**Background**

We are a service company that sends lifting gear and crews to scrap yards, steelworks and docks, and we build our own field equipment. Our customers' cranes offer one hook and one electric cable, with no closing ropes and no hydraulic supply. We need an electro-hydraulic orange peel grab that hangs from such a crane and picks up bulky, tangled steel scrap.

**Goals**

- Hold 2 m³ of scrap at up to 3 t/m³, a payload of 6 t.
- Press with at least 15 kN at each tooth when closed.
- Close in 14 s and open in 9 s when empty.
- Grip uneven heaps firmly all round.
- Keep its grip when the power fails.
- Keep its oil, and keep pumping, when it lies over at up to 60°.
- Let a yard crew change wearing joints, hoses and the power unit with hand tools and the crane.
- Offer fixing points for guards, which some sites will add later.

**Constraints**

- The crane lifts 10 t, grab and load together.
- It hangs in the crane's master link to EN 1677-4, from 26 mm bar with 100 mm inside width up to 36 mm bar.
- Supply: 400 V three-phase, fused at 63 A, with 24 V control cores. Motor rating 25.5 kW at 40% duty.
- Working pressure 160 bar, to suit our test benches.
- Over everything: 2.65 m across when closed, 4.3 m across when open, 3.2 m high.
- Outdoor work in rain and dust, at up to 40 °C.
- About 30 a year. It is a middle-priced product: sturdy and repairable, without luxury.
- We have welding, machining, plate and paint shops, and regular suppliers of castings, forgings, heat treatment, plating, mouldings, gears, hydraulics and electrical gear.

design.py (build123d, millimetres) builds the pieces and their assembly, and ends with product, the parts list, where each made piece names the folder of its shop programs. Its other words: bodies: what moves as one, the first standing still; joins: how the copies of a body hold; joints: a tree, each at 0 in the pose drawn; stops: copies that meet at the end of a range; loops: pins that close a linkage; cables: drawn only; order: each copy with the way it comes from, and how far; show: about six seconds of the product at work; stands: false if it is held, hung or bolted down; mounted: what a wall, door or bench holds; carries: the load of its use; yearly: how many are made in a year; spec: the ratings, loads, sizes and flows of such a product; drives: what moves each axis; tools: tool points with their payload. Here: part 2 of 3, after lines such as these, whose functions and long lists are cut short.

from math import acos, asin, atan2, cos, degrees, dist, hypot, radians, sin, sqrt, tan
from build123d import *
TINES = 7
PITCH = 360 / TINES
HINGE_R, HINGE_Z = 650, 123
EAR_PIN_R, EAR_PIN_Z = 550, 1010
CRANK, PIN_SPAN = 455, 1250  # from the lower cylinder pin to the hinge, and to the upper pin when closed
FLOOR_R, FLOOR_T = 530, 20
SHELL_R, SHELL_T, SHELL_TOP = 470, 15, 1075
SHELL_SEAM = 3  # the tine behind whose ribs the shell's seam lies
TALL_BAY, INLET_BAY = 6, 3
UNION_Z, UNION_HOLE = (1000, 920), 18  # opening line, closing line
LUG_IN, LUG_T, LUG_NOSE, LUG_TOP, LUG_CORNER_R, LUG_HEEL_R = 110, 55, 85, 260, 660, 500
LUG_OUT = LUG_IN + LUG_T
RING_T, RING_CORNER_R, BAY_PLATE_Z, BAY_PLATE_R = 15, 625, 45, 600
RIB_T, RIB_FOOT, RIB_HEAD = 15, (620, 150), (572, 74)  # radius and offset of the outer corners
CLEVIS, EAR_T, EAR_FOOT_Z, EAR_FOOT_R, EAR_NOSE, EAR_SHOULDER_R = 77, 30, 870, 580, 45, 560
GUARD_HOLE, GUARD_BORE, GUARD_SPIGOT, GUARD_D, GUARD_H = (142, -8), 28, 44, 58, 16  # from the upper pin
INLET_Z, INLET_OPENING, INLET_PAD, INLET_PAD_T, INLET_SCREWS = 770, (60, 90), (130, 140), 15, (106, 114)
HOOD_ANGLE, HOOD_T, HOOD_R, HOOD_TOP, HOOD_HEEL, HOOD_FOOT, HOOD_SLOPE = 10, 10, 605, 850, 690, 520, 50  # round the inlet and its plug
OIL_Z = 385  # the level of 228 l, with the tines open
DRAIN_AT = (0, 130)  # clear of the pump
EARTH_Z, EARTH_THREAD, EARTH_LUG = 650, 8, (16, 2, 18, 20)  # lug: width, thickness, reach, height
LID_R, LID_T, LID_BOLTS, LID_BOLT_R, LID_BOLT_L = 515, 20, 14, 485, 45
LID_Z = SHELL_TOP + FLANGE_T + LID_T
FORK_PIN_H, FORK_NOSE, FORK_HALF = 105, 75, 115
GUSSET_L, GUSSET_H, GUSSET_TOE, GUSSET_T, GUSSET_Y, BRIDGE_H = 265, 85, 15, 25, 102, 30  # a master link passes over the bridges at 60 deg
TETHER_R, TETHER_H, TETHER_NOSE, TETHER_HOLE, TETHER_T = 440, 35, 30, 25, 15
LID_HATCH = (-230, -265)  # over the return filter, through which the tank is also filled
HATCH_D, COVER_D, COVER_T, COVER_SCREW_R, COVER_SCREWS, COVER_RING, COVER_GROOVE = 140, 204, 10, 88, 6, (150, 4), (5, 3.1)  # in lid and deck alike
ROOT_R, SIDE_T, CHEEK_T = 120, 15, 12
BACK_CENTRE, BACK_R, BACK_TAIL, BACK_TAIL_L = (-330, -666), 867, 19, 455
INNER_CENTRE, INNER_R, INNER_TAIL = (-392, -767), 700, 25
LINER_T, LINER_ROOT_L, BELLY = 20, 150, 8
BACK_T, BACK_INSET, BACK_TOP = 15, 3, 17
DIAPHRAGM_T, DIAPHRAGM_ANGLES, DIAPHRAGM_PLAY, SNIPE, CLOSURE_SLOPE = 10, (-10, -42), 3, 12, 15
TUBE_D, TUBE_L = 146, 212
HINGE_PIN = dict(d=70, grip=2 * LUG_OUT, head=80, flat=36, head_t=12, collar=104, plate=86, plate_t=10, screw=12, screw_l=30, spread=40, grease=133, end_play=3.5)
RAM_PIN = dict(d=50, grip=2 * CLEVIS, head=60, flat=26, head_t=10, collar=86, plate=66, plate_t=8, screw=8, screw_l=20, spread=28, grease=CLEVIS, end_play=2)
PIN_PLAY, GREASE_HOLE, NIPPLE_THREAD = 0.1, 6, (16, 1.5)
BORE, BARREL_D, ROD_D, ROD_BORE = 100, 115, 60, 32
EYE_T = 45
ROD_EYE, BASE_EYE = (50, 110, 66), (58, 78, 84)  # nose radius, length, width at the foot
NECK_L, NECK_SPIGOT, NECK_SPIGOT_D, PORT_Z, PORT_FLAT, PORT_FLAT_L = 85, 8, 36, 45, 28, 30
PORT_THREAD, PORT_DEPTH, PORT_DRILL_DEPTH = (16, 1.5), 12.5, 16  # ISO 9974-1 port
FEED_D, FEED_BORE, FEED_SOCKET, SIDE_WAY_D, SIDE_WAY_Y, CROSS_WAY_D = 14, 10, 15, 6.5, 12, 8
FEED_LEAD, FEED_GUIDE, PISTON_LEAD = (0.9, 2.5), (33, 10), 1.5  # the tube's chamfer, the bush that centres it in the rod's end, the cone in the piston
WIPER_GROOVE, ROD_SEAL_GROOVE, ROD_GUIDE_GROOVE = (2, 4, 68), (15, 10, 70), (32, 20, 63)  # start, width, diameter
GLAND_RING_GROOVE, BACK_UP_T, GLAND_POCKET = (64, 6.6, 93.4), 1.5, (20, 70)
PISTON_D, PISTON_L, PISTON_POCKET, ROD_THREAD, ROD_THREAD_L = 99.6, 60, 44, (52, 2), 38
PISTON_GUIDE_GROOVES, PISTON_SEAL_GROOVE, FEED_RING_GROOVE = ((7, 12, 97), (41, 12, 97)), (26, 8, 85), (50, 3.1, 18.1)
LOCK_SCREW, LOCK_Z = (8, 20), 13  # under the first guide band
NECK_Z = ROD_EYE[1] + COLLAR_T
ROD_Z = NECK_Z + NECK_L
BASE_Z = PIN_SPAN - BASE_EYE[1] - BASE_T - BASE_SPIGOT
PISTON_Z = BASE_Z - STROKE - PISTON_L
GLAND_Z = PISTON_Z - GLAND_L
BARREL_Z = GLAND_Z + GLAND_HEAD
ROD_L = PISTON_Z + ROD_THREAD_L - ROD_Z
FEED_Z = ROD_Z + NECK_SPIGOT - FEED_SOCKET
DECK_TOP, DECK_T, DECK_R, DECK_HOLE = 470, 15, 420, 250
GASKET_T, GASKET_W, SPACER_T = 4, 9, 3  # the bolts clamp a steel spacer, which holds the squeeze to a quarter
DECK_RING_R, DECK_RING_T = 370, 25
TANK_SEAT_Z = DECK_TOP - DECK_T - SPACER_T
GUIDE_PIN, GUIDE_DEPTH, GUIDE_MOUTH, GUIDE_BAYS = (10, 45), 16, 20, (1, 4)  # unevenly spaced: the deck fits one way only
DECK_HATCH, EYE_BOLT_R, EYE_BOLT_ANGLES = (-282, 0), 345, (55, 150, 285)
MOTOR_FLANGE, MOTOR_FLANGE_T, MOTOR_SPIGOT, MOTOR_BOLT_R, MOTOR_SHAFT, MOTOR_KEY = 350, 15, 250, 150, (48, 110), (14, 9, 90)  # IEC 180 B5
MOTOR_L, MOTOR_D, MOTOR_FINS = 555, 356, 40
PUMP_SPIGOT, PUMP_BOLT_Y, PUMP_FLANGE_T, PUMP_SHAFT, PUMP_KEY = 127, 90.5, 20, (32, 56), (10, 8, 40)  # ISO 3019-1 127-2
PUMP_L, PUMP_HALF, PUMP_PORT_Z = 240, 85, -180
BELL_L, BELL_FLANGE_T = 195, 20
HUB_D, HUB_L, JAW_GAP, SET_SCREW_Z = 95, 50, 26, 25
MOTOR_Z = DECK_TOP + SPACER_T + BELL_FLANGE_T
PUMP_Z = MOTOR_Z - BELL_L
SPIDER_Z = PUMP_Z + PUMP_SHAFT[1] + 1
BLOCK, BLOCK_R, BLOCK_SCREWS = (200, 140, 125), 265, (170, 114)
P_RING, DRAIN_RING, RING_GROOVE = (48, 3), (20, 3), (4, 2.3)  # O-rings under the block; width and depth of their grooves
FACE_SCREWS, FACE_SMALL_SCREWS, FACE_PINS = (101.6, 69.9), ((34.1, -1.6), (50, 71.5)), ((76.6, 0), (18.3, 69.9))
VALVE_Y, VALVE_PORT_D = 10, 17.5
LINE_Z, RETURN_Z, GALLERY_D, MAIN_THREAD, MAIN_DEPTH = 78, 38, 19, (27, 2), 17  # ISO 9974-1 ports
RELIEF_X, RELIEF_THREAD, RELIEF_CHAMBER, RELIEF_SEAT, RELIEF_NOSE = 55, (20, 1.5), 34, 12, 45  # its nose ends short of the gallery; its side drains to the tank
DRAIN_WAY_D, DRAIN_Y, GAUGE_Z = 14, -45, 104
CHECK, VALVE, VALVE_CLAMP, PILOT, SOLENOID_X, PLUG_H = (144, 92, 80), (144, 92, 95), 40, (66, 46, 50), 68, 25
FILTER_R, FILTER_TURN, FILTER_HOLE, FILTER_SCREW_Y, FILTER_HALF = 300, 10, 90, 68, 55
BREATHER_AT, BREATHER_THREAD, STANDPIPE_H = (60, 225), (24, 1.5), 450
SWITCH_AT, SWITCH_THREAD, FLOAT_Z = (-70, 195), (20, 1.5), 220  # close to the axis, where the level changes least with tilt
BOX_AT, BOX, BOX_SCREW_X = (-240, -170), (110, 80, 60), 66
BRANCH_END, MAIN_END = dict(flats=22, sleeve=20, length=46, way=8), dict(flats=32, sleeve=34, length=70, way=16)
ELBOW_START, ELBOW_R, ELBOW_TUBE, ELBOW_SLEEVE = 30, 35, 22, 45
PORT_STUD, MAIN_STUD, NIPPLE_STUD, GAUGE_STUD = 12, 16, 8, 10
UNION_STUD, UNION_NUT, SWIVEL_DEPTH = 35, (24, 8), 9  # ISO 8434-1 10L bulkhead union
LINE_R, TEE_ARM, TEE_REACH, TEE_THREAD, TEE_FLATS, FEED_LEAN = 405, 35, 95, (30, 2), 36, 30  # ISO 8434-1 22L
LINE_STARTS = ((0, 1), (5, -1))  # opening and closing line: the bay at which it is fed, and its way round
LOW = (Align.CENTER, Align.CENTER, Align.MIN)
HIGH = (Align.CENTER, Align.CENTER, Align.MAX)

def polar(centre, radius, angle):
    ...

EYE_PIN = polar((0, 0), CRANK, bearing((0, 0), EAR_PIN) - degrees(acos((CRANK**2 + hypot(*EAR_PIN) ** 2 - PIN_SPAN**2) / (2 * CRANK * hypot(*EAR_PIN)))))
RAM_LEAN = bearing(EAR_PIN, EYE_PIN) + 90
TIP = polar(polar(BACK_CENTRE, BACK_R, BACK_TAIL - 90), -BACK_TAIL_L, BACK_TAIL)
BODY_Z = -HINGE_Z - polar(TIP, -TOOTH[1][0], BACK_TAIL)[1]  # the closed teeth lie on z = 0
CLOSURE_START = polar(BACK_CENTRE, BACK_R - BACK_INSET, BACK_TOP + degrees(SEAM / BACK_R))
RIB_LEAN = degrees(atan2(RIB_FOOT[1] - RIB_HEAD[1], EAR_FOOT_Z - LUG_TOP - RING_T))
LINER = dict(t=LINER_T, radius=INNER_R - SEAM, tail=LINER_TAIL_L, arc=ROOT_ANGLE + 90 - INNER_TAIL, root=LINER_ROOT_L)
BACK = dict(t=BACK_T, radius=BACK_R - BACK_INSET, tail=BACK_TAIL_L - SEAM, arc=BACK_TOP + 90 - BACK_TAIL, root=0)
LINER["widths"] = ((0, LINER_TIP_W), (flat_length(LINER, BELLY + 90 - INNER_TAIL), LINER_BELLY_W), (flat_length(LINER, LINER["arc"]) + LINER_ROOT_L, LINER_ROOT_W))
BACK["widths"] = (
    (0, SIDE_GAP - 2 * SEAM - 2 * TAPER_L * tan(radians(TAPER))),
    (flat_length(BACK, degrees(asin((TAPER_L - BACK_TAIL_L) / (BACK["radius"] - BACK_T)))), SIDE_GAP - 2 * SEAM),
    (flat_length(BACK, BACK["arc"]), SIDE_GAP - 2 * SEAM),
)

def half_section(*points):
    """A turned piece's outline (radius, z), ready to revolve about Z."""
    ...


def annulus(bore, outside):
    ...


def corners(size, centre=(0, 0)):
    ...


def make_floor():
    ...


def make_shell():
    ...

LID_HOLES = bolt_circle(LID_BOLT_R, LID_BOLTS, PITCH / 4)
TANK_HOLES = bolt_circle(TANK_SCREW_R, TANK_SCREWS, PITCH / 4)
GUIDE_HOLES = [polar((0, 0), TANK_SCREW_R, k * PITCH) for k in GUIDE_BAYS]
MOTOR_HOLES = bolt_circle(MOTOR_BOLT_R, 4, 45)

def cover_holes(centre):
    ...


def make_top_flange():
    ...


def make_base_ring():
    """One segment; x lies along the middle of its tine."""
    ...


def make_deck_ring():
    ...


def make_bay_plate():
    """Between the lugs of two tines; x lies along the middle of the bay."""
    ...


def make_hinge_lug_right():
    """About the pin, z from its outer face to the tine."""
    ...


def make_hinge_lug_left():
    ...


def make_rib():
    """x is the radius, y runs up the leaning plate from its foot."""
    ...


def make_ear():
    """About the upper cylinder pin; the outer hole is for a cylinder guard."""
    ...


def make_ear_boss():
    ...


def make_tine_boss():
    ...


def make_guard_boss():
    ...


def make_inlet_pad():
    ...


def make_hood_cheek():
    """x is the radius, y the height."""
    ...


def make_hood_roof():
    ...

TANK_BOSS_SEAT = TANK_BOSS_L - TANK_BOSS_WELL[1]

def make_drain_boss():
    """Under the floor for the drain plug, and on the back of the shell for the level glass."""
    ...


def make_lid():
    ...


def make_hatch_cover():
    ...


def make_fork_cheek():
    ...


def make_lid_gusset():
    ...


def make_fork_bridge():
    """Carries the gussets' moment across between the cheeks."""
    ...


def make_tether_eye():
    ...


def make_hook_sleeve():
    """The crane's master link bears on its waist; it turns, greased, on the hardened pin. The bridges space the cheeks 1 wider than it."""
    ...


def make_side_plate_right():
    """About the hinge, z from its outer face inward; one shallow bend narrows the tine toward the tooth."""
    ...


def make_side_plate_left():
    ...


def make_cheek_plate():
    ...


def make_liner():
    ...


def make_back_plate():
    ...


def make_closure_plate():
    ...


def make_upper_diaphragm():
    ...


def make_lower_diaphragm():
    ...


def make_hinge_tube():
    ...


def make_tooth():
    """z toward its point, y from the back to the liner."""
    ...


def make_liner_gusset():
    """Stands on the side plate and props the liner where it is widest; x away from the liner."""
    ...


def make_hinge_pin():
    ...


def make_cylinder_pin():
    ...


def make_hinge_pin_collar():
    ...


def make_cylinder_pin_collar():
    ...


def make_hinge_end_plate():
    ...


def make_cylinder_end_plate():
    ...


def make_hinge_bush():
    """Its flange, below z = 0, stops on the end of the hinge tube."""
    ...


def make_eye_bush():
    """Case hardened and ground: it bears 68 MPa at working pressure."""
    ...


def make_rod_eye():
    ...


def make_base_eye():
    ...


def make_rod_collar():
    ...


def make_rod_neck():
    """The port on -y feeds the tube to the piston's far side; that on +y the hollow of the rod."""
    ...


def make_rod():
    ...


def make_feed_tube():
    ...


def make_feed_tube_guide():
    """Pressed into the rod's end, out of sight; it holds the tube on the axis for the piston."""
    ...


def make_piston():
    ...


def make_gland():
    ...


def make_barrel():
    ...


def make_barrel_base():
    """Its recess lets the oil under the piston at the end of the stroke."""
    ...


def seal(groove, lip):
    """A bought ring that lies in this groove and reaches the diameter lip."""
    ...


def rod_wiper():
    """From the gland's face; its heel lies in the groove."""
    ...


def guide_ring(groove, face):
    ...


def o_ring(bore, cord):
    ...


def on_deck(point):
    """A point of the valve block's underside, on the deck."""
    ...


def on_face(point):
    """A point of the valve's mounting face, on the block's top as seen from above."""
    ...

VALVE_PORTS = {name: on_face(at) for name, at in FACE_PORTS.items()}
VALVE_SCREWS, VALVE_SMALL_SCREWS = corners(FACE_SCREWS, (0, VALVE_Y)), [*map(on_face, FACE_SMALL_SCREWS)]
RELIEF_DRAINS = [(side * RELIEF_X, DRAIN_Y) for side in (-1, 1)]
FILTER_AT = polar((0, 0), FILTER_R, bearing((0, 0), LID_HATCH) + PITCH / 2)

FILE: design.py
FILTER_SCREWS = [polar(FILTER_AT, side * FILTER_SCREW_Y, FILTER_TURN + 90) for side in (-1, 1)]
BOX_SCREWS = [(BOX_AT[0] + side * BOX_SCREW_X, BOX_AT[1]) for side in (-1, 1)]
EYE_BOLTS = [polar((0, 0), EYE_BOLT_R, angle) for angle in EYE_BOLT_ANGLES]
P_CLEARANCE, DRAIN_CLEARANCE = 44, 18
DECK_CUT = [
    (DECK_HOLE, [(0, 0)]), (HATCH_D, [DECK_HATCH]), (FILTER_HOLE, [FILTER_AT]), (P_CLEARANCE, [on_deck(VALVE_PORTS["P"])]), (DRAIN_CLEARANCE, [*map(on_deck, RELIEF_DRAINS)]),
]
DECK_DRILLED = 11
DECK_TAPPED = [
    ((16, 2), [*MOTOR_HOLES, *EYE_BOLTS]), ((10, 1.5), [*map(on_deck, corners(BLOCK_SCREWS)), *FILTER_SCREWS]), ((8, 1.25), cover_holes(DECK_HATCH)), ((6, 1), BOX_SCREWS),
    (BREATHER_THREAD, [BREATHER_AT]), (SWITCH_THREAD, [SWITCH_AT]),
]
TANK_SEAL_D, BELL_SEAL_D = 2 * (DECK_RING_R + GASKET_W + 4), DECK_HOLE + 2 * (GASKET_W + 2)


def make_deck():
    """The tank's lid, which carries the whole power unit."""
    with BuildPart() as deck:
        Cylinder(DECK_R, DECK_T, align=LOW)
        for d, places in (*DECK_CUT, (DECK_DRILLED, TANK_HOLES), *[(thread[0], places) for thread, places in DECK_TAPPED]):
            with Locations(*places):
                Hole(d / 2)
        with Locations(*[Pos(*hole) * Rot(180, 0, 0) for hole in GUIDE_HOLES]):
            CounterSinkHole(DECK_DRILLED / 2, GUIDE_MOUTH / 2, DECK_T, 90)
    return deck.part


def holed_ring(bore, outside, thickness, d, places):
    with BuildPart() as ring:
        extrude(annulus(bore, outside), thickness)
        with Locations(*places):
            Hole(d / 2)
    return ring.part


def make_tank_spacer():
    return holed_ring(TANK_SEAL_D + 1, 2 * DECK_R, SPACER_T, DECK_DRILLED, TANK_HOLES + GUIDE_HOLES)


def make_bell_spacer():
    return holed_ring(BELL_SEAL_D + 1, MOTOR_FLANGE, SPACER_T, 17.5, MOTOR_HOLES)


def make_tank_gasket():
    return washer(TANK_SEAL_D - 2 * GASKET_W, TANK_SEAL_D, GASKET_T)


def make_bell_gasket():
    return washer(BELL_SEAL_D - 2 * GASKET_W, BELL_SEAL_D, GASKET_T)


def block_drillings():
    """Mouth, direction, thread with its depth (or None), and the steps (diameter, depth) of each drilling."""
    x, y, z = BLOCK[0] / 2, BLOCK[1] / 2, BLOCK[2]
    p, a, b, t = VALVE_PORTS.values()
    main = lambda *steps: ((*MAIN_THREAD, MAIN_DEPTH), ((MAIN_THREAD[0] - MAIN_THREAD[1], MAIN_DEPTH + 5), *steps))
    down, up, inward = (0, 0, -1), (0, 0, 1), (0, 1, 0)
    return [
        *[((*port, z), down, None, ((VALVE_PORT_D, z - floor),)) for port, floor in ((p, MAIN_DEPTH), (a, LINE_Z - 4), (b, LINE_Z - 4), (t, RETURN_Z - 4))],
        *[((*screw, z), down, (10, 1.5, 23), ((8.5, 28),)) for screw in VALVE_SCREWS],
        *[((*screw, z), down, (6, 1, 13), ((5, 17),)) for screw in VALVE_SMALL_SCREWS],
        *[((*on_face(pin), z), down, None, ((4, 8),)) for pin in FACE_PINS],
        *[((*screw, z), down, None, ((11, z),)) for screw in corners(BLOCK_SCREWS)],
        ((*p, 0), up, *main()),
        *[((*drain, 0), up, None, ((DRAIN_WAY_D, LINE_Z),)) for drain in RELIEF_DRAINS],
        ((-x, a[1], LINE_Z), (1, 0, 0), *main((GALLERY_D, x + a[0]))),
        ((-x, t[1], RETURN_Z), (1, 0, 0), *main((GALLERY_D, x + t[0]))),
        ((x, b[1], LINE_Z), (-1, 0, 0), *main((GALLERY_D, x - b[0]))),
        *[((side * RELIEF_X, -y, LINE_Z), inward, (*RELIEF_THREAD, 14), ((RELIEF_THREAD[0] - RELIEF_THREAD[1], RELIEF_CHAMBER), (RELIEF_SEAT, y + a[1]))) for side in (-1, 1)],
        ((a[0], -y, GAUGE_Z), inward, (*PORT_THREAD, 12), ((PORT_THREAD[0] - PORT_THREAD[1], 16), (6, y + a[1]))),
    ]


BLOCK_RINGS = [(VALVE_PORTS["P"], P_RING), *[(drain, DRAIN_RING) for drain in RELIEF_DRAINS]]


def drilling(d, depth):
    with BuildPart(mode=Mode.PRIVATE) as hole:
        revolve(half_section((0, 0), (d / 2, 0), (d / 2, depth), (0, depth + d / 2 * tan(radians(20)))))
    return hole.part


def make_valve_block():
    with BuildPart() as block:
        Box(*BLOCK, align=LOW)
        for mouth, way, thread, steps in block_drillings():
            with Locations(Plane(mouth, z_dir=way)):
                for d, depth in steps:
                    add(drilling(d, depth), mode=Mode.SUBTRACT)
                if thread:
                    Cylinder(thread[0] / 2, thread[2], align=LOW, mode=Mode.SUBTRACT)
        with BuildSketch():
            for centre, ring in BLOCK_RINGS:
                with Locations(centre):
                    add(annulus(sum(ring) - RING_GROOVE[0], sum(ring) + RING_GROOVE[0]))
        extrude(amount=RING_GROOVE[1], mode=Mode.SUBTRACT)
    return block.part


# ---------------------------------------------------------------- bought parts: mounting faces to size, bodies


def hexagon(flats, z=0.0):
    with BuildSketch(Plane.XY.offset(z)) as outline:
        RegularPolygon(flats / 2, 6, major_radius=False)
    return outline.sketch


def hex_bolt(d, length, flats, head):
    with BuildPart() as bolt:
        extrude(hexagon(flats), head)
        Cylinder(d / 2, length, align=HIGH)
    return bolt.part


def flange_bolt():
    with BuildPart() as bolt:
        add(hex_bolt(20, LID_BOLT_L, 27, 18))
        Cylinder(43 / 2, 3, align=LOW)
    return bolt.part


def cap_screw(d, length):
    head, key = {6: (10, 5), 8: (13, 6), 10: (16, 8), 12: (18, 10), 16: (24, 14)}[d]
    with BuildPart() as screw:
        Cylinder(head / 2, d, align=LOW)
        Cylinder(d / 2, length, align=HIGH)
        extrude(hexagon(key, d), -0.55 * d, mode=Mode.SUBTRACT)
    return screw.part


def set_screw(length):
    with BuildPart() as screw:
        Cylinder(4, length, align=HIGH)
        extrude(hexagon(4), -4.7, mode=Mode.SUBTRACT)
    return screw.part


def thin_nut():
    with BuildPart() as nut:
        extrude(hexagon(UNION_NUT[0]), UNION_NUT[1])
        Hole(PORT_THREAD[0] / 2)
    return nut.part


def drain_plug():
    with BuildPart() as plug:
        Cylinder(32 / 2, 4, align=LOW)
        Cylinder(MAIN_THREAD[0] / 2, MAIN_STUD, align=HIGH)
        extrude(hexagon(17, 4), -9, mode=Mode.SUBTRACT)
    return plug.part


def level_glass():
    with BuildPart() as glass:
        add(screw_in(MAIN_THREAD[0], GLASS_STUD, 32, 9))
        with Locations((0, 0, 9)):
            Hole(22 / 2, 2)
    return glass.part


def eye_bolt():
    with BuildPart() as bolt:
        Cylinder(35 / 2, 8, align=LOW)
        Cylinder(16 / 2, EYE_BOLT_STUD, align=HIGH)
        with Locations((0, 0, 32)):
            Torus(24.5, 7, rotation=(90, 0, 0))
    return bolt.part


def dowel(d, length):
    with BuildPart() as pin:
        Cylinder(d / 2, length, align=LOW)
        chamfer(pin.edges().filter_by(GeomType.CIRCLE), d / 10)
    return pin.part


def earth_lug():
    width, thickness, reach, height = EARTH_LUG
    with BuildPart() as lug:
        with BuildSketch():
            with Locations((reach / 2, 0)):
                SlotCenterToCenter(reach, width)
        extrude(amount=thickness)
        Hole(8.4 / 2)
        with Locations((reach, 0)):
            Cylinder(8.5 / 2, height, align=LOW)
    return lug.part


def lock_nut():
    with BuildPart() as nut:
        extrude(hexagon(24), 14.8)
        Cylinder(11.3, 19.6, align=LOW)
        Hole(8)
    return nut.part


def washer(bore, outside, thickness):
    with BuildPart() as piece:
        extrude(annulus(bore, outside), thickness)
    return piece.part


def screw_in(thread, stud, flats, hex_h, *steps, way=0):
    """A fitting on its seat at z = 0: stud below, hexagon and round steps (diameter, top) above."""
    with BuildPart() as fitting:
        extrude(hexagon(flats), hex_h)
        Cylinder(thread / 2, stud, align=HIGH)
        below = hex_h
        for d, top in steps:
            with Locations((0, 0, below)):
                Cylinder(d / 2, top - below, align=LOW)
            below = top
        if way:
            Hole(way / 2)
    return fitting.part


def hose_end(thread, stud, flats, sleeve, length, way):
    return screw_in(thread[0], stud, flats, length / 4, (sleeve * 0.8, length * 0.35), (sleeve, length), way=way)


def elbow_mouth(angle):
    """Where the hose leaves a bent end that starts along z and turns toward x."""
    return Pos(ELBOW_R, 0, ELBOW_START) * Rot(0, angle, 0) * Pos(-ELBOW_R, 0, ELBOW_SLEEVE)


def bent_tail(angle):
    with BuildPart(mode=Mode.PRIVATE) as tail:
        revolve(annulus(MAIN_END["way"], ELBOW_TUBE).moved(Pos(0, 0, ELBOW_START)), Axis((ELBOW_R, 0, ELBOW_START), (0, 1, 0)), angle)
        extrude(annulus(MAIN_END["way"], MAIN_END["sleeve"]).moved(elbow_mouth(angle)), -ELBOW_SLEEVE)
    return tail.part


def bent_hose_end(angle):
    with BuildPart() as fitting:
        add(screw_in(MAIN_THREAD[0], MAIN_STUD, MAIN_END["flats"], ELBOW_START - 4, (ELBOW_TUBE, ELBOW_START), way=MAIN_END["way"]))
        add(bent_tail(angle))
    return fitting.part


def swivel_nut(size, flats, way=0):
    """Its mouth lies on z = 0; the cone in its floor seals on the end of a male thread."""
    with BuildPart(mode=Mode.PRIVATE) as nut:
        extrude(hexagon(flats), 2 * SWIVEL_DEPTH)
        extrude(annulus(0.75 * size[0], size[0]), SWIVEL_DEPTH + 2, mode=Mode.SUBTRACT)
        Cylinder(size[0] / 2, SWIVEL_DEPTH, align=LOW, mode=Mode.SUBTRACT)
        if way:
            Hole(way / 2)
    return nut.part


def feed_elbow():
    with BuildPart() as fitting:
        add(swivel_nut(TEE_THREAD, TEE_FLATS, MAIN_END["way"]))
        extrude(annulus(MAIN_END["way"], ELBOW_TUBE).moved(Pos(0, 0, ELBOW_START)), 2 * SWIVEL_DEPTH - ELBOW_START)
        add(bent_tail(90))
    return fitting.part


TEE_MOUTH = SHELL_R - UNION_STUD + SWIVEL_DEPTH - LINE_R


def ring_tee(*hosed):
    """Its run lies along y and its branch along x; hosed: the ends of the run that have a hose end on them."""
    with BuildPart() as tee:
        Box(27, 2 * (TEE_ARM - 14), 27)
        with Locations(Pos(TEE_MOUTH, 0, 0) * Rot(0, -90, 0)):
            add(swivel_nut(PORT_THREAD, 19))
        with Locations(Rot(0, 90, 0)):
            Cylinder(7, TEE_MOUTH - 2 * SWIVEL_DEPTH, align=LOW)
            Cylinder(BRANCH_END["way"] / 2, TEE_MOUTH, align=LOW, mode=Mode.SUBTRACT)
        for side in (1, -1):
            with Locations(Pos(0, side * TEE_ARM, 0) * Rot(-90 * side, 0, 0)):
                Cylinder(TEE_THREAD[0] / 2, 14, align=HIGH)
            if side in hosed:
                with Locations(Pos(0, side * (TEE_ARM - SWIVEL_DEPTH), 0) * Rot(-90 * side, 0, 0)):
                    add(screw_in(TEE_THREAD[0], 1, TEE_FLATS, 2 * SWIVEL_DEPTH, (ELBOW_TUBE, 2 * SWIVEL_DEPTH + 6), (MAIN_END["sleeve"], TEE_REACH - TEE_ARM + SWIVEL_DEPTH)))
        Cylinder(MAIN_END["way"] / 2, 2 * TEE_REACH, rotation=(90, 0, 0), mode=Mode.SUBTRACT)
    return tee.part


def key_outline(key, z):
    """On the shaft's side toward +x, about the height z."""
    with BuildSketch(Plane.YZ) as outline:
        with Locations((0, z)):
            SlotOverall(key[2], key[0], rotation=90)
    return outline.sketch


def key_floor(shaft, key):
    return shaft[0] / 2 - 0.6 * key[1]


def shaft_key(key):
    with BuildPart() as piece:
        extrude(key_outline(key, 0), key[1])
    return piece.part


TERMINAL_BOX, TERMINAL_Z, MOTOR_WAIST_H = (90, 150, 150), 300, 70
MOTOR_KEY_Z, PUMP_KEY_Z = 5 + MOTOR_KEY[2] / 2 - MOTOR_SHAFT[1], PUMP_SHAFT[1] - 4 - PUMP_KEY[2] / 2


def motor_stator():
    r, cowl = MOTOR_D / 2, MOTOR_L - 135
    with BuildPart() as motor:
        revolve(half_section(
            (27.6, -5), (MOTOR_SPIGOT / 2 - 0.05, -5), (MOTOR_SPIGOT / 2 - 0.05, 0), (MOTOR_FLANGE / 2, 0), (MOTOR_FLANGE / 2, MOTOR_FLANGE_T), (125, MOTOR_FLANGE_T),
            (125, MOTOR_WAIST_H), (r - 26, MOTOR_WAIST_H + 15), (r - 26, cowl), (r, cowl), (r, MOTOR_L - 35), (r - 30, MOTOR_L), (0, MOTOR_L),
            (0, cowl + 30), (27.6, cowl + 30), (27.6, cowl - 30), (86, cowl - 30), (86, 110), (27.6, 110),
        ))
        with BuildSketch(Plane.XY.offset(MOTOR_WAIST_H + 15)):
            with PolarLocations(r - 16, MOTOR_FINS):
                Rectangle(28, 5)
        extrude(amount=cowl - MOTOR_WAIST_H - 15)
        with Locations((-r - 10, 0, TERMINAL_Z)):
            Box(*TERMINAL_BOX)
        with Locations((-r - 25, -TERMINAL_BOX[1] / 2, TERMINAL_Z)):
            Cylinder(19, 30, rotation=(90, 0, 0), align=LOW)
        with Locations((0, 0, MOTOR_L)):
            with PolarLocations(85, 18):
                Box(90, 10, 16, mode=Mode.SUBTRACT)
        with Locations(*MOTOR_HOLES):
            Cylinder(18.5 / 2, MOTOR_FLANGE_T, align=LOW, mode=Mode.SUBTRACT)
    return motor.part


def motor_rotor():
    shaft, length = MOTOR_SHAFT
    with BuildPart() as rotor:
        revolve(half_section((0, -length), (shaft / 2, -length), (shaft / 2, 0), (27.5, 0), (27.5, 110.2), (85.4, 110.2), (85.4, 389.8), (27.5, 389.8), (27.5, 445), (0, 445)))
        extrude(key_outline(MOTOR_KEY, MOTOR_KEY_Z).moved(Pos(key_floor(MOTOR_SHAFT, MOTOR_KEY), 0, 0)), shaft, mode=Mode.SUBTRACT)
    return rotor.part


def bell_housing():
    neck, foot = DECK_HOLE / 2 - 2, -BELL_L
    with BuildPart() as bell:
        revolve(half_section(
            (MOTOR_SPIGOT / 2, 0), (MOTOR_FLANGE / 2, 0), (MOTOR_FLANGE / 2, -BELL_FLANGE_T), (neck, -BELL_FLANGE_T), (neck, -50), (112, foot), (PUMP_SPIGOT / 2, foot),
            (PUMP_SPIGOT / 2, foot + 24), (103, foot + 24), (neck - 10, -50), (neck - 10, -7), (MOTOR_SPIGOT / 2, -7),
        ))
        with Locations(*MOTOR_HOLES):
            Hole(17.5 / 2)
        with Locations((0, PUMP_BOLT_Y, foot), (0, -PUMP_BOLT_Y, foot)):
            Cylinder(8, 24, align=LOW, mode=Mode.SUBTRACT)
    return bell.part


SUCTION_THREAD = (42, 2)


def pump_case():
    with BuildPart() as pump:
        with BuildSketch():
            SlotOverall(2 * PUMP_BOLT_Y + 34, 60, rotation=90)
            Circle(76)
        extrude(amount=-PUMP_FLANGE_T)
        Cylinder(PUMP_SPIGOT / 2 - 0.05, 6, align=LOW)
        Cylinder(72, PUMP_L - 100, align=HIGH)
        with BuildSketch(Plane.XY.offset(-PUMP_L)):
            RectangleRounded(2 * PUMP_HALF, 144, 25)
        extrude(amount=120)
        with Locations((-PUMP_HALF, 0, -85)):  # pressure and power regulator, toward the hatch
            Box(50, 110, 50)
        revolve(half_section((0, 6), (17.6, 6), (17.6, -30), (55.5, -30), (55.5, -130), (0, -130)), mode=Mode.SUBTRACT)
        with Locations((0, PUMP_BOLT_Y), (0, -PUMP_BOLT_Y)):
            Hole(17.5 / 2)
        for side, thread in ((1, MAIN_THREAD), (-1, SUCTION_THREAD)):
            with Locations(Pos(side * PUMP_HALF, 0, PUMP_PORT_Z) * Rot(0, 90 * side, 0)):
                Hole(thread[0] / 2, 22)
    return pump.part


def pump_shaft():
    shaft, length = PUMP_SHAFT
    with BuildPart() as rotor:
        revolve(half_section((0, length), (shaft / 2, length), (shaft / 2, 7), (17.5, 7), (17.5, -30.2), (55, -30.2), (55, -129.8), (0, -129.8)))
        extrude(key_outline(PUMP_KEY, PUMP_KEY_Z).moved(Pos(key_floor(PUMP_SHAFT, PUMP_KEY), 0, 0)), shaft, mode=Mode.SUBTRACT)
    return rotor.part


def key_top(shaft, key):
    return key_floor(shaft, key) + key[1]


def coupling_hub(shaft, key, first_jaw):
    """Its four jaws stand on z = 0."""
    with BuildPart() as hub:
        extrude(annulus(shaft[0], HUB_D), -HUB_L)
        Box(key_top(shaft, key) + 0.2, key[0], HUB_L, align=(Align.MIN, Align.CENTER, Align.MAX), mode=Mode.SUBTRACT)
        with Locations(Pos(0, 0, -SET_SCREW_Z) * Rot(0, 90, 0)):
            Cylinder(4, HUB_D, align=LOW, mode=Mode.SUBTRACT)
        with BuildSketch():
            with PolarLocations(38, 4, first_jaw):
                Rectangle(16, 14)
        extrude(amount=JAW_GAP - 2)
    return hub.part


def coupling_spider():
    with BuildPart() as spider:
        with BuildSketch():
            Circle(HUB_D / 2 - 2)
            Circle(20, mode=Mode.SUBTRACT)
            with PolarLocations(40, 8, 22.5):
                Rectangle(20, 14, mode=Mode.SUBTRACT)
        extrude(amount=JAW_GAP)
    return spider.part


def valve_body(size):
    with BuildPart() as body:
        with Locations((0, VALVE_Y)):
            Box(*size, align=LOW)
        for places, d in ((VALVE_SCREWS, 11), (VALVE_SMALL_SCREWS, 6.6)):
            with Locations(*places):
                Hole(d / 2)
    return body.part


def check_valve():
    with BuildPart() as valve:
        add(valve_body(CHECK))
        with Locations(*VALVE_PORTS.values()):
            Hole(VALVE_PORT_D / 2)
    return valve.part


def directional_valve():
    with BuildPart() as valve:
        add(valve_body(VALVE))
        for places, d in ((VALVE_SCREWS, 17.5), (VALVE_SMALL_SCREWS, 11)):
            with Locations(*[(*screw, VALVE_CLAMP) for screw in places]):
                Cylinder(d / 2, VALVE[2], align=LOW, mode=Mode.SUBTRACT)
        with Locations(*VALVE_PORTS.values()):
            Cylinder(VALVE_PORT_D / 2, 25, align=LOW, mode=Mode.SUBTRACT)
        with Locations(*[(side * (VALVE[0] / 2 + 15), VALVE_Y, VALVE_CLAMP + 5) for side in (1, -1)]):
            Box(30, 60, 60)  # spring caps
        with Locations((0, VALVE_Y, VALVE[2])):
            Box(*PILOT, align=LOW)
        with Locations(*[(side * SOLENOID_X, VALVE_Y, VALVE[2] + PILOT[2] / 2) for side in (1, -1)]):
            Cylinder(22, 2 * SOLENOID_X - PILOT[0], rotation=(0, 90, 0))
            Box(30, 30, PILOT[2] / 2 + PLUG_H, align=LOW)  # plug, EN 175301-803
    return valve.part


def relief_valve():
    with BuildPart() as valve:
        add(screw_in(RELIEF_THREAD[0], 12, 27, 14, (22, 40), (10, 52)))
        Cylinder(6.5, RELIEF_CHAMBER - 2, align=HIGH)
        Cylinder(RELIEF_SEAT / 2 - 0.03, RELIEF_NOSE, align=HIGH)
    return valve.part


def return_filter():
    with BuildPart() as piece:
        with BuildSketch():
            SlotOverall(2 * FILTER_SCREW_Y + 24, 44, rotation=90)
        extrude(amount=12)
        Cylinder(FILTER_HALF - 3, RETURN_Z + 30, align=LOW)
        Cylinder(FILTER_HOLE / 2 - 2, 230, align=HIGH)
        Cylinder(16, 340, align=HIGH)
        with Locations(Pos(FILTER_HALF, 0, RETURN_Z) * Rot(0, 90, 0)):
            Cylinder(22, FILTER_HALF, align=HIGH)
            Hole(MAIN_THREAD[0] / 2, 22)
        with Locations((0, FILTER_SCREW_Y), (0, -FILTER_SCREW_Y)):
            Hole(11 / 2)
    return piece.part


STRAINER_STUD, GLASS_STUD, EYE_BOLT_STUD, SWITCH_H = 18, 12, 27, 60
INLET_OUT, INLET_DROP = 62, 85


def level_switch():
    with BuildPart() as switch:
        add(screw_in(SWITCH_THREAD[0], 14, 30, 12, (32, SWITCH_H)))
        Cylinder(5, DECK_TOP - FLOAT_Z + 40, align=HIGH)
        with Locations((0, 0, FLOAT_Z - DECK_TOP)):
            Cylinder(8.5, 30)
    return switch.part


def junction_box():
    with BuildPart() as box:
        Box(*BOX, align=LOW)
        Box(2 * BOX_SCREW_X + 18, 30, 5, align=LOW)
        with Locations((BOX_SCREW_X, 0), (-BOX_SCREW_X, 0)):
            Hole(6.6 / 2)
        with Locations((0, 0, BOX[2])):
            with GridLocations(26, 0, 4, 1):
                Cylinder(10, 18, align=LOW)
    return box.part


def power_inlet():
    """Angled: the plug comes from below, along the shell."""
    with BuildPart() as inlet:
        with BuildSketch():
            RectangleRounded(INLET_PAD[0] - 8, INLET_PAD[1] - 8, 8)
        extrude(amount=6)
        Box(INLET_OPENING[0], INLET_OPENING[1] - 20, INLET_OUT, align=LOW)
        with Locations(Pos(0, -INLET_DROP, INLET_OUT) * Rot(90, 0, 0)):
            Cylinder(42, INLET_DROP + INLET_OPENING[1] / 2, align=HIGH)
            Hole(36, 45)
            with Locations((0, 0, -50)):
                with PolarLocations(20, 4, 45):
                    Cylinder(4, 40, align=LOW)
                with PolarLocations(8, 6):
                    Cylinder(1.25, 30, align=LOW)
        Box(INLET_OPENING[0] - 10, INLET_OPENING[1] - 10, 30, align=HIGH)
        with Locations(*corners(INLET_SCREWS)):
            Hole(6.6 / 2)
    return inlet.part


# ---------------------------------------------------------------- places

BODY = Pos(0, 0, BODY_Z)
ALL, SIDES = range(TINES), (1, -1)
FLIP = Rot(180, 0, 0)


def station(k):
    """x outward through tine k, y along its hinge; tine 0 faces -y."""
    return BODY * Rot(0, 0, k * PITCH - 90)


def bay(k):
    return station(k + 0.5)


def upright(r, offset, z):
    """A plate on edge: its x outward, its y up, its thickness toward -y."""
    return Pos(r, offset, z) * Rot(90, 0, 0)


def on_tine(k, offset, point=(0, 0), angle=0.0):
    return station(k) * upright(HINGE_R, offset, HINGE_Z) * Pos(*point, 0) * Rot(0, 0, angle)


def across_tine(k, point, angle):
    """A plate across the tine: its x along angle."""
    return on_tine(k, 0, point, angle) * Rot(-90, 0, 0)


def ram(k, z=0.0):
    return station(k) * Pos(EAR_PIN_R, 0, EAR_PIN_Z) * Rot(0, 180 - RAM_LEAN, 0) * Pos(0, 0, z)


def ram_port(k, side):
    return ram(k, NECK_Z + PORT_Z) * Pos(0, side * PORT_FLAT, 0) * Rot(-90 * side, 0, 0)


def rib_place(k, side):
    foot = Pos(0, side * RIB_FOOT[1], LUG_TOP + RING_T + RIB_T * sin(radians(RIB_LEAN)))
    return station(k) * foot * Rot(90 + side * RIB_LEAN, 0, 0) * Pos(0, 0, RIB_T * (side - 1) / 2)


def both_ends(pin, inset, grip):
    """Two places on a pin's axis that face each other."""
    return [pin * Pos(0, 0, inset), pin * Pos(0, 0, grip - inset) * FLIP]


def union(k, z):
    return bay(k) * Pos(SHELL_R, 0, z) * Rot(0, 90, 0)


def inside_shell(k, z, half_width):
    """The seat of a flat part on the shell's hollow side: z inward, x up."""
    return bay(k) * Pos(sqrt((SHELL_R - SHELL_T) ** 2 - half_width**2), 0, z) * Rot(0, -90, 0)


def piston_lock(k):
    return ram(k, PISTON_Z + LOCK_Z) * Pos(ROD_THREAD[0] / 2 + LOCK_SCREW[1], 0, 0) * Rot(0, 90, 0)


FORK = station(0) * Pos(0, 0, LID_Z)
HINGE_PINS = [*[on_tine(k, LUG_OUT) for k in ALL], FORK * upright(0, LUG_OUT, FORK_PIN_H)]
EAR_PINS = [station(k) * upright(EAR_PIN_R, CLEVIS, EAR_PIN_Z) for k in ALL]
EYE_PINS = [on_tine(k, CLEVIS, EYE_PIN) for k in ALL]
RAM_PINS = EAR_PINS + EYE_PINS
TUBE_INSET = LUG_OUT - TUBE_L / 2
UNIT = bay(TALL_BAY)
DECK = UNIT * Pos(0, 0, DECK_TOP)
MOTOR, PUMP = UNIT * Pos(0, 0, MOTOR_Z), UNIT * Pos(0, 0, PUMP_Z)
HUBS = [UNIT * Pos(0, 0, SPIDER_Z + JAW_GAP) * FLIP, UNIT * Pos(0, 0, SPIDER_Z)]
VALVES = DECK * Pos(BLOCK_R, 0, 0) * Rot(0, 0, 90)
FILTER = DECK * Pos(*FILTER_AT, 0) * Rot(0, 0, FILTER_TURN)
HATCHES = [(FORK, LID_HATCH), (DECK, DECK_HATCH)]
TANK_BOSSES = [station(0) * Pos(*DRAIN_AT, FLOOR_T) * FLIP, bay(INLET_BAY) * Pos(SHELL_R - FLOOR_T, 0, OIL_Z) * Rot(0, 90, 0)]
INLET = bay(INLET_BAY) * Pos(SHELL_R, 0, INLET_Z) * Rot(0, 90, 90)
EARTH = inside_shell(INLET_BAY, EARTH_Z, EARTH_LUG[0] / 2)
BLOCK_PORTS = [VALVES * Plane(mouth, z_dir=-Vector(way)).location for mouth, way, thread, _ in block_drillings() if thread and thread[0] > 10]
P_PORT, A_PORT, T_PORT, B_PORT, *RELIEF_PORTS, GAUGE_PORT = BLOCK_PORTS
PUMP_OUTLET, PUMP_INLET = (PUMP * Pos(side * PUMP_HALF, 0, PUMP_PORT_Z) * Rot(0, 90 * side, 0) for side in SIDES)
FILTER_INLET = FILTER * Pos(FILTER_HALF, 0, RETURN_Z) * Rot(0, 90, 0)


def swivelled(port, toward):
    """A bent hose end on its port, turned to bend this way on the deck."""
    return Plane(port.position, x_dir=Plane(DECK).from_local_coords(toward) - DECK.position, z_dir=Plane(port).z_dir).location


SLANT_ENDS = [swivelled(PUMP_OUTLET, (0, 0, 1)), swivelled(T_PORT, (-1, 0, 0))]
SQUARE_ENDS = [swivelled(B_PORT, (0, 0, 1)), swivelled(A_PORT, (0, 0, 1))]
# Each line's tees in the order of flow, with y along it; the last is turned round, so that its bare end points on
TEES = [[bay(first + turn * i) * Pos(LINE_R, 0, z) * Rot(0 if (turn > 0) == (i < TINES - 1) else 180, 0, 0) for i in ALL] for (first, turn), z in zip(LINE_STARTS, UNION_Z)]
BARE_END = Pos(0, SWIVEL_DEPTH - TEE_ARM, 0) * Rot(90, 0, 0)
FEEDS = [line[0] * BARE_END * Rot(0, 0, -turn * (90 + FEED_LEAN)) for line, (_, turn) in zip(TEES, LINE_STARTS)]
CAPS = [line[-1] * BARE_END for line in TEES]

if __name__ == "__main__":
    lug_right, lug_left, rib, ear, ear_boss, guard_boss = make_hinge_lug_right(), make_hinge_lug_left(), make_rib(), make_ear(), make_ear_boss(), make_guard_boss()
    base_ring, bay_plate, fork_cheek, fork_bridge, lid_gusset = make_base_ring(), make_bay_plate(), make_fork_cheek(), make_fork_bridge(), make_lid_gusset()
    side_right, side_left, cheek_plate, liner, back_plate = make_side_plate_right(), make_side_plate_left(), make_cheek_plate(), make_liner(), make_back_plate()
    closure, upper_diaphragm, lower_diaphragm = make_closure_plate(), make_upper_diaphragm(), make_lower_diaphragm()
    hinge_tube, tine_boss, tooth, liner_gusset = make_hinge_tube(), make_tine_boss(), make_tooth(), make_liner_gusset()

    hinge_pin, hinge_collar, hinge_plate, hinge_bush = make_hinge_pin(), make_hinge_pin_collar(), make_hinge_end_plate(), make_hinge_bush()
    ram_pin, ram_collar, ram_plate, eye_bush = make_cylinder_pin(), make_cylinder_pin_collar(), make_cylinder_end_plate(), make_eye_bush()
    rod_eye, rod_collar, rod_neck, rod, feed_tube, piston = make_rod_eye(), make_rod_collar(), make_rod_neck(), make_rod(), make_feed_tube(), make_piston()
    feed_guide, gland, barrel, barrel_base, base_eye = make_feed_tube_guide(), make_gland(), make_barrel(), make_barrel_base(), make_base_eye()
    wiper, rod_seal, piston_seal = rod_wiper(), seal(ROD_SEAL_GROOVE, ROD_D - 1.4), seal(PISTON_SEAL_GROOVE, BORE + 2)
    rod_guide, piston_guide = guide_ring(ROD_GUIDE_GROOVE, ROD_D + 0.12), guide_ring(PISTON_GUIDE_GROOVES[0], BORE - 0.1)
    gland_ring, back_up, feed_ring = o_ring(93, 4), washer(GLAND_RING_GROOVE[2], BORE - 0.1, BACK_UP_T), o_ring(FEED_D, 2.5)
    hood_cheek, tank_boss, cover, cover_ring, cover_bolt = make_hood_cheek(), make_drain_boss(), make_hatch_cover(), o_ring(*COVER_RING), hex_bolt(8, 20, 13, 5.3)
    guide_pin, lifting_eye, relief = dowel(*GUIDE_PIN), eye_bolt(), relief_valve()
    slant_end, square_end, tee, end_tee, line_feed, line_cap = bent_hose_end(45), bent_hose_end(90), ring_tee(1, -1), ring_tee(1), feed_elbow(), swivel_nut(TEE_THREAD, TEE_FLATS)
    rod_end, union_end, main_end = hose_end(PORT_THREAD, PORT_STUD, **BRANCH_END), hose_end(PORT_THREAD, UNION_STUD, **BRANCH_END), hose_end(MAIN_THREAD, MAIN_STUD, **MAIN_END)
    nipple = screw_in(NIPPLE_THREAD[0], NIPPLE_STUD, 17, 5, (11, 8), (16, 10))
    lid_bolt, deck_bolt, motor_bolt, motor_nut = flange_bolt(), hex_bolt(10, 25, 16, 6.4), hex_bolt(16, 75, 24, 10), lock_nut()
    hinge_screw, ram_screw = (cap_screw(pin["screw"], pin["screw_l"]) for pin in (HINGE_PIN, RAM_PIN))
    pump_screw, block_screw, valve_screw, small_screw, hub_screw = cap_screw(16, 40), cap_screw(10, 140), cap_screw(6, 130), cap_screw(6, 16), set_screw(12)
    tank_bolt, piston_screw, union_nut, drain_ring = hex_bolt(10, 30, 16, 6.4), set_screw(LOCK_SCREW[1]), thin_nut(), o_ring(*DRAIN_RING)
    squeezed = Pos(0, 0, (SPACER_T - GASKET_T) / 2)
    pin_end = lambda pin: Pos(0, 0, pin["grip"] + pin["end_play"])
    pin_screws = lambda pin: [pin_end(pin) * Pos(0, side * pin["spread"] / 2, pin["plate_t"]) for side in SIDES]
    diaphragm_at = lambda k, angle: across_tine(k, polar(BACK_CENTRE, BACK["radius"] - BACK_T - DIAPHRAGM_PLAY, angle), angle + 180)
    liner_start = polar(polar(INNER_CENTRE, LINER["radius"], INNER_TAIL - 90), -LINER["tail"], INNER_TAIL)
    back_start = polar(polar(BACK_CENTRE, BACK["radius"], BACK_TAIL - 90), -BACK["tail"], BACK_TAIL)
    gussets = [
        *[FORK * Rot(0, 0, turn) * upright(FORK_HALF, side * (LUG_IN + LUG_T / 2) + GUSSET_T / 2, 0) for turn in (0, 180) for side in SIDES],
        *[FORK * Rot(0, 0, turn) * upright(LUG_OUT, side * GUSSET_Y + GUSSET_T / 2, 0) for turn in (90, 270) for side in SIDES],
    ]
    assembly = Compound(children=[
        station(0) * make_floor(),  # Floor-1
        station(SHELL_SEAM) * Pos(0, 0, FLOOR_T) * make_shell(),  # Shell-1
        station(0) * Pos(0, 0, SHELL_TOP) * make_top_flange(),  # Top flange-1
        *[station(k) * Pos(0, 0, LUG_TOP) * base_ring for k in ALL],  # Base ring
        UNIT * Pos(0, 0, TANK_SEAT_Z - DECK_RING_T) * make_deck_ring(),  # Deck ring-1
        *[on_tine(k, LUG_OUT) * lug_right for k in ALL],  # Hinge lug right
        *[on_tine(k, -LUG_OUT) * lug_left for k in ALL],  # Hinge lug left
        *[bay(k) * Pos(0, 0, BAY_PLATE_Z) * bay_plate for k in ALL],  # Bay plate
        *[rib_place(k, side) * rib for k in ALL for side in SIDES],  # Rib
        *[pin * Pos(0, 0, z) * ear for pin in EAR_PINS for z in (0, 2 * CLEVIS - EAR_T)],  # Ear
        *[end * ear_boss for pin in EAR_PINS for end in both_ends(pin, 0, 2 * CLEVIS)],  # Ear boss
        *[end * FLIP * guard_boss for pin in EAR_PINS for end in both_ends(pin * Pos(*GUARD_HOLE, 0), EAR_T, 2 * CLEVIS)],  # Guard boss
        INLET * make_inlet_pad(),  # Inlet pad-1
        *[bay(INLET_BAY) * Rot(0, 0, side * HOOD_ANGLE) * upright(0, HOOD_T / 2, 0) * hood_cheek for side in SIDES],  # Hood cheek
        bay(INLET_BAY) * Pos(0, 0, HOOD_TOP) * make_hood_roof(),  # Hood roof-1
        *[place * tank_boss for place in TANK_BOSSES],  # Drain boss
        TANK_BOSSES[0] * Pos(0, 0, TANK_BOSS_SEAT) * drain_plug(),  # Drain plug-1
        TANK_BOSSES[1] * Pos(0, 0, TANK_BOSS_SEAT) * level_glass(),  # Level glass-1
        FORK * Pos(0, 0, -LID_T) * make_lid(),  # Lid-1
        *[HINGE_PINS[-1] * Pos(0, 0, z) * fork_cheek for z in (0, LUG_OUT + LUG_IN)],  # Fork cheek
        *[place * lid_gusset for place in gussets],  # Lid gusset
        *[FORK * Rot(0, 0, 90) * upright(0, side * GUSSET_Y + GUSSET_T / 2, 0) * fork_bridge for side in SIDES],  # Fork bridge
        bay(INLET_BAY) * upright(TETHER_R, TETHER_T / 2, LID_Z + TETHER_H) * make_tether_eye(),  # Tether eye-1
        HINGE_PINS[-1] * Pos(0, 0, LUG_T) * make_hook_sleeve(),  # Hook sleeve-1
        *[FORK * Pos(*hole, 0) * lid_bolt for hole in LID_HOLES],  # Lid bolt, thread lock
        *[plate * Pos(*at, 0) * cover for plate, at in HATCHES],  # Hatch cover
        *[plate * Pos(*at, COVER_GROOVE[1] / 2) * cover_ring for plate, at in HATCHES],  # Cover O-ring
        *[plate * Pos(*hole, COVER_T) * cover_bolt for plate, at in HATCHES for hole in cover_holes(at)],  # Cover bolt, thread lock
        *[on_tine(k, CLEVIS) * side_right for k in ALL],  # Side plate right
        *[on_tine(k, -CLEVIS) * side_left for k in ALL],  # Side plate left
        *[on_tine(k, offset) * cheek_plate for k in ALL for offset in (CLEVIS + CHEEK_T, -CLEVIS)],  # Cheek plate
        *[across_tine(k, liner_start, INNER_TAIL) * liner for k in ALL],  # Liner
        *[across_tine(k, back_start, BACK_TAIL) * back_plate for k in ALL],  # Back plate
        *[across_tine(k, CLOSURE_START, 180 - CLOSURE_SLOPE) * FLIP * closure for k in ALL],  # Closure plate
        *[diaphragm_at(k, DIAPHRAGM_ANGLES[0]) * upper_diaphragm for k in ALL],  # Upper diaphragm
        *[diaphragm_at(k, DIAPHRAGM_ANGLES[1]) * lower_diaphragm for k in ALL],  # Lower diaphragm
        *[on_tine(k, TUBE_L / 2) * hinge_tube for k in ALL],  # Hinge tube
        *[end * tine_boss for pin in EYE_PINS for end in both_ends(pin, 0, 2 * CLEVIS)],  # Tine boss
        *[on_tine(k, 0, TIP, BACK_TAIL) * Rot(0, -90, 0) * tooth for k in ALL],  # Tooth
        *[on_tine(k, side * CLEVIS, polar(INNER_CENTRE, INNER_R, BELLY), BELLY) * Rot(90 + 90 * side, 0, 0) * liner_gusset for k in ALL for side in SIDES],  # Liner gusset
        *[end * hinge_bush for pin in HINGE_PINS[:TINES] for end in both_ends(pin, TUBE_INSET, 2 * LUG_OUT)],  # Hinge bush
        *[pin * hinge_pin for pin in HINGE_PINS],  # Hinge pin
        *[pin * Pos(0, 0, -HINGE_PIN["head_t"]) * hinge_collar for pin in HINGE_PINS],  # Hinge pin collar
        *[pin * pin_end(HINGE_PIN) * hinge_plate for pin in HINGE_PINS],  # Hinge end plate
        *[pin * place * hinge_screw for pin in HINGE_PINS for place in pin_screws(HINGE_PIN)],  # Hinge screw, thread lock
        *[pin * ram_pin for pin in RAM_PINS],  # Cylinder pin
        *[pin * Pos(0, 0, -RAM_PIN["head_t"]) * ram_collar for pin in RAM_PINS],  # Cylinder pin collar
        *[pin * pin_end(RAM_PIN) * ram_plate for pin in RAM_PINS],  # Cylinder end plate
        *[pin * place * ram_screw for pin in RAM_PINS for place in pin_screws(RAM_PIN)],  # Pin screw, thread lock
        *[pin * Pos(0, 0, -sizes["head_t"]) * FLIP * nipple for pins, sizes in ((HINGE_PINS, HINGE_PIN), (RAM_PINS, RAM_PIN)) for pin in pins],  # Grease nipple
        *[pin * Pos(0, 0, CLEVIS - EYE_T / 2) * eye_bush for pin in RAM_PINS],  # Eye bush
        *[ram(k) * FLIP * upright(0, EYE_T / 2, 0) * rod_eye for k in ALL],  # Rod eye
        *[ram(k, ROD_EYE[1]) * rod_collar for k in ALL],  # Rod collar
        *[ram(k, NECK_Z) * rod_neck for k in ALL],  # Rod neck
        *[ram(k, ROD_Z) * rod for k in ALL],  # Rod
        *[ram(k, FEED_Z) * feed_tube for k in ALL],  # Feed tube
        *[ram(k, ROD_Z + ROD_L - FEED_GUIDE[1]) * feed_guide for k in ALL],  # Feed tube guide
        *[ram(k, PISTON_Z) * piston for k in ALL],  # Piston
        *[piston_lock(k) * piston_screw for k in ALL],  # Piston set screw
        *[ram(k, PISTON_Z + PISTON_SEAL_GROOVE[0]) * piston_seal for k in ALL],  # Piston seal
        *[ram(k, PISTON_Z + groove[0]) * piston_guide for k in ALL for groove in PISTON_GUIDE_GROOVES],  # Piston guide band
        *[ram(k, PISTON_Z + FEED_RING_GROOVE[0] + FEED_RING_GROOVE[1] / 2) * feed_ring for k in ALL],  # Feed tube O-ring
        *[ram(k, GLAND_Z) * gland for k in ALL],  # Gland
        *[ram(k, GLAND_Z) * wiper for k in ALL],  # Wiper
        *[ram(k, GLAND_Z + ROD_SEAL_GROOVE[0]) * rod_seal for k in ALL],  # Rod seal
        *[ram(k, GLAND_Z + ROD_GUIDE_GROOVE[0]) * rod_guide for k in ALL],  # Rod guide band
        *[ram(k, GLAND_Z + GLAND_RING_GROOVE[0]) * back_up for k in ALL],  # Gland back-up ring
        *[ram(k, GLAND_Z + GLAND_RING_GROOVE[0] + (GLAND_RING_GROOVE[1] + BACK_UP_T) / 2) * gland_ring for k in ALL],  # Gland O-ring
        *[ram(k, BARREL_Z) * barrel for k in ALL],  # Barrel
        *[ram(k, BASE_Z) * barrel_base for k in ALL],  # Barrel base
        *[ram(k, PIN_SPAN) * upright(0, EYE_T / 2, 0) * base_eye for k in ALL],  # Base eye
        *[ram_port(k, side) * rod_end for k in ALL for side in SIDES],  # Rod hose end
        DECK * Pos(0, 0, -DECK_T) * make_deck(),  # Deck-1
        *[DECK * Pos(*hole, 12) * deck_bolt for hole in FILTER_SCREWS],  # Deck bolt, thread lock
        *[DECK * Pos(*hole, 0) * tank_bolt for hole in TANK_HOLES],  # Tank bolt, thread lock
        *[UNIT * Pos(*hole, TANK_SEAT_Z - GUIDE_DEPTH) * guide_pin for hole in GUIDE_HOLES],  # Guide pin
        *[DECK * Pos(*hole, 0) * lifting_eye for hole in EYE_BOLTS],  # Eye bolt, thread lock
        UNIT * Pos(0, 0, TANK_SEAT_Z) * make_tank_spacer(),  # Tank spacer-1
        UNIT * Pos(0, 0, TANK_SEAT_Z) * squeezed * make_tank_gasket(),  # Tank gasket-1
        DECK * make_bell_spacer(),  # Bell spacer-1
        DECK * squeezed * make_bell_gasket(),  # Bell gasket-1
        MOTOR * bell_housing(),  # Bell housing-1
        MOTOR * motor_stator(),  # Motor stator-1
        MOTOR * motor_rotor(),  # Motor rotor-1
        MOTOR * Pos(key_floor(MOTOR_SHAFT, MOTOR_KEY), 0, MOTOR_KEY_Z) * shaft_key(MOTOR_KEY),  # Motor key-1
        *[DECK * Pos(*hole, -DECK_T) * FLIP * motor_bolt for hole in MOTOR_HOLES],  # Motor bolt, thread lock
        *[MOTOR * Pos(*hole, MOTOR_FLANGE_T) * motor_nut for hole in MOTOR_HOLES],  # Motor nut
        HUBS[0] * coupling_hub(MOTOR_SHAFT, MOTOR_KEY, 22.5),  # Motor hub-1
        HUBS[1] * coupling_hub(PUMP_SHAFT, PUMP_KEY, 22.5),  # Pump hub-1
        HUBS[1] * coupling_spider(),  # Coupling spider-1
        *[hub * Pos(key_top(*sizes) + 12, 0, -SET_SCREW_Z) * Rot(0, 90, 0) * hub_screw for hub, sizes in zip(HUBS, ((MOTOR_SHAFT, MOTOR_KEY), (PUMP_SHAFT, PUMP_KEY)))],  # Hub set screw
        PUMP * pump_case(),  # Pump-1
        PUMP * pump_shaft(),  # Pump shaft-1
        PUMP * Pos(key_floor(PUMP_SHAFT, PUMP_KEY), 0, PUMP_KEY_Z) * shaft_key(PUMP_KEY),  # Pump key-1
        *[PUMP * Pos(0, side * PUMP_BOLT_Y, -PUMP_FLANGE_T) * FLIP * pump_screw for side in SIDES],  # Pump screw, thread lock
        PUMP_INLET * screw_in(SUCTION_THREAD[0], STRAINER_STUD, 55, 20, (86, 140)),  # Suction strainer-1
        VALVES * Pos(*VALVE_PORTS["P"], RING_GROOVE[1] / 2) * o_ring(*P_RING),  # Block O-ring-1
        *[VALVES * Pos(*drain, RING_GROOVE[1] / 2) * drain_ring for drain in RELIEF_DRAINS],  # Drain O-ring
        VALVES * make_valve_block(),  # Valve block-1
        *[VALVES * Pos(*hole, BLOCK[2]) * block_screw for hole in corners(BLOCK_SCREWS)],  # Block screw, thread lock
        VALVES * Pos(0, 0, BLOCK[2]) * check_valve(),  # Holding valve-1
        VALVES * Pos(0, 0, BLOCK[2] + CHECK[2]) * directional_valve(),  # Directional valve-1
        *[VALVES * Pos(*hole, BLOCK[2] + CHECK[2] + VALVE_CLAMP) * block_screw for hole in VALVE_SCREWS],  # Block screw, thread lock
        *[VALVES * Pos(*hole, BLOCK[2] + CHECK[2] + VALVE_CLAMP) * valve_screw for hole in VALVE_SMALL_SCREWS],  # Valve screw
        *[port * relief for port in RELIEF_PORTS],  # Relief valve
        GAUGE_PORT * screw_in(PORT_THREAD[0], GAUGE_STUD, 19, 14, (50, 42)),  # Pressure gauge-1
        *[port * main_end for port in (P_PORT, FILTER_INLET)],  # Main hose end
        *[port * slant_end for port in SLANT_ENDS],  # Slant hose end
        *[port * square_end for port in SQUARE_ENDS],  # Square hose end
        FILTER * return_filter(),  # Return filter-1
        DECK * Pos(*BREATHER_AT, 0) * screw_in(BREATHER_THREAD[0], 14, 32, 14, (26, STANDPIPE_H), (70, STANDPIPE_H + 50), way=14),  # Breather-1
        DECK * Pos(*SWITCH_AT, 0) * level_switch(),  # Oil switch-1
        DECK * Pos(*BOX_AT, 0) * junction_box(),  # Junction box-1
        INLET * Pos(0, 0, INLET_PAD_T) * power_inlet(),  # Power inlet-1
        *[DECK * Pos(*hole, 5) * small_screw for hole in BOX_SCREWS],  # Small screw, thread lock
        *[INLET * Pos(*hole, INLET_PAD_T + 6) * small_screw for hole in corners(INLET_SCREWS)],  # Small screw, thread lock
        *[place * tee for line in TEES for place in line[1:-1]],  # Ring tee
        *[place * end_tee for line in TEES for place in (line[0], line[-1])],  # End tee
        *[place * line_feed for place in FEEDS],  # Feed elbow
        *[place * line_cap for place in CAPS],  # Line cap
        *[union(k, z) * union_end for z in UNION_Z for k in ALL],  # Shell union
        *[inside_shell(k, z, UNION_NUT[0] / 2 / cos(radians(30))) * Rot(0, 0, 90) * union_nut for z in UNION_Z for k in ALL],  # Union nut
        EARTH * earth_lug(),  # Earth lug-1
        EARTH * Pos(0, 0, EARTH_LUG[1]) * cap_screw(EARTH_THREAD, 16),  # Earth screw-1
    ])


# ---------------------------------------------------------------- product

YELLOW = "#cfa614 paint"
S355, STAINLESS, BRONZE, NITRILE = "structural steel S355", "stainless steel 304", "phosphor bronze", "rubber NBR"
HINGE_SCREW, PIN_SCREW, PUMP_SCREW = "Hinge screw, thread lock", "Pin screw, thread lock", "Pump screw, thread lock"
LID_BOLT, DECK_BOLT, TANK_BOLT, MOTOR_BOLT = "Lid bolt, thread lock", "Deck bolt, thread lock", "Tank bolt, thread lock", "Motor bolt, thread lock"
BLOCK_SCREW, SMALL_SCREW, COVER_BOLT, EYE_BOLT = "Block screw, thread lock", "Small screw, thread lock", "Cover bolt, thread lock", "Eye bolt, thread lock"


def one(name, i=0):
    return f"{name}-{i + 1}"


def each(name, count, first=0):
    return [one(name, first + i) for i in range(count)]


def pair(name, k):
    return each(name, 2, 2 * k)


def point(place, *at):
    return [round(v, 3) for v in (place * Pos(*(at or (0, 0, 0)))).position]


def way(place, *direction):
    return [round(v, 6) for v in ((place * Pos(*Vector(direction).normalized())).position - place.position)]


def thread(size, start, end, male=False):
    return {"male": male, "d": size[0], "pitch": size[1], "from": list(start), "to": list(end)}


def stud(size, length):
    return [thread(size, (0, 0, 0), (0, 0, -length), male=True)]


def swivel(size):
    return [thread(size, (0, 0, 0), (0, 0, SWIVEL_DEPTH + 2))]


def made(material, finish, *names, **more):
    return {name: {"folder": name.lower().replace(" ", "_"), "material": material, "finish": finish, **more} for name in names}


def bought(name, finish, material, grams, **more):
    return {"bought": name, "finish": finish, "material": material, "grams": grams, **more}


MOTOR_NAME = "three-phase induction motor IEC 180M B5, 400 V 48.5 A 25.5 kW S3 40%, 1460 rpm, IP55"
PUMP_NAME = "axial piston pump 71 cm3, 250 bar, with pressure and power regulator, ISO 3019-1 127-2"
TEE_NUT = thread(PORT_THREAD, (TEE_MOUTH, 0, 0), (TEE_MOUTH - SWIVEL_DEPTH - 2, 0, 0))
PIECES = {
    **made(S355, YELLOW, "Floor", "Shell", "Top flange", "Base ring", "Deck ring", "Hinge lug right", "Hinge lug left", "Bay plate", "Rib", "Ear", "Ear boss", "Guard boss"),
    **made(S355, YELLOW, "Inlet pad", "Lid", "Fork cheek", "Fork bridge", "Lid gusset", "Tether eye", "Hinge pin collar", "Cylinder pin collar"),
    **made(S355, YELLOW, "Hood cheek", "Hood roof", "Drain boss", "Hatch cover"),
    **made(S355, YELLOW, "Side plate right", "Side plate left", "Cheek plate", "Liner", "Back plate", "Closure plate", "Upper diaphragm", "Lower diaphragm", "Hinge tube", "Tine boss"),
    **made(S355, YELLOW, "Rod eye", "Rod collar", "Barrel base", "Base eye", "Hinge end plate", "Cylinder end plate"),
    **made("cast steel", YELLOW, "Liner gusset"),
    **made("alloy steel 42CrMo4", YELLOW, "Tooth"),
    **made("alloy steel 42CrMo4", "steel", "Hinge pin", "Cylinder pin"),
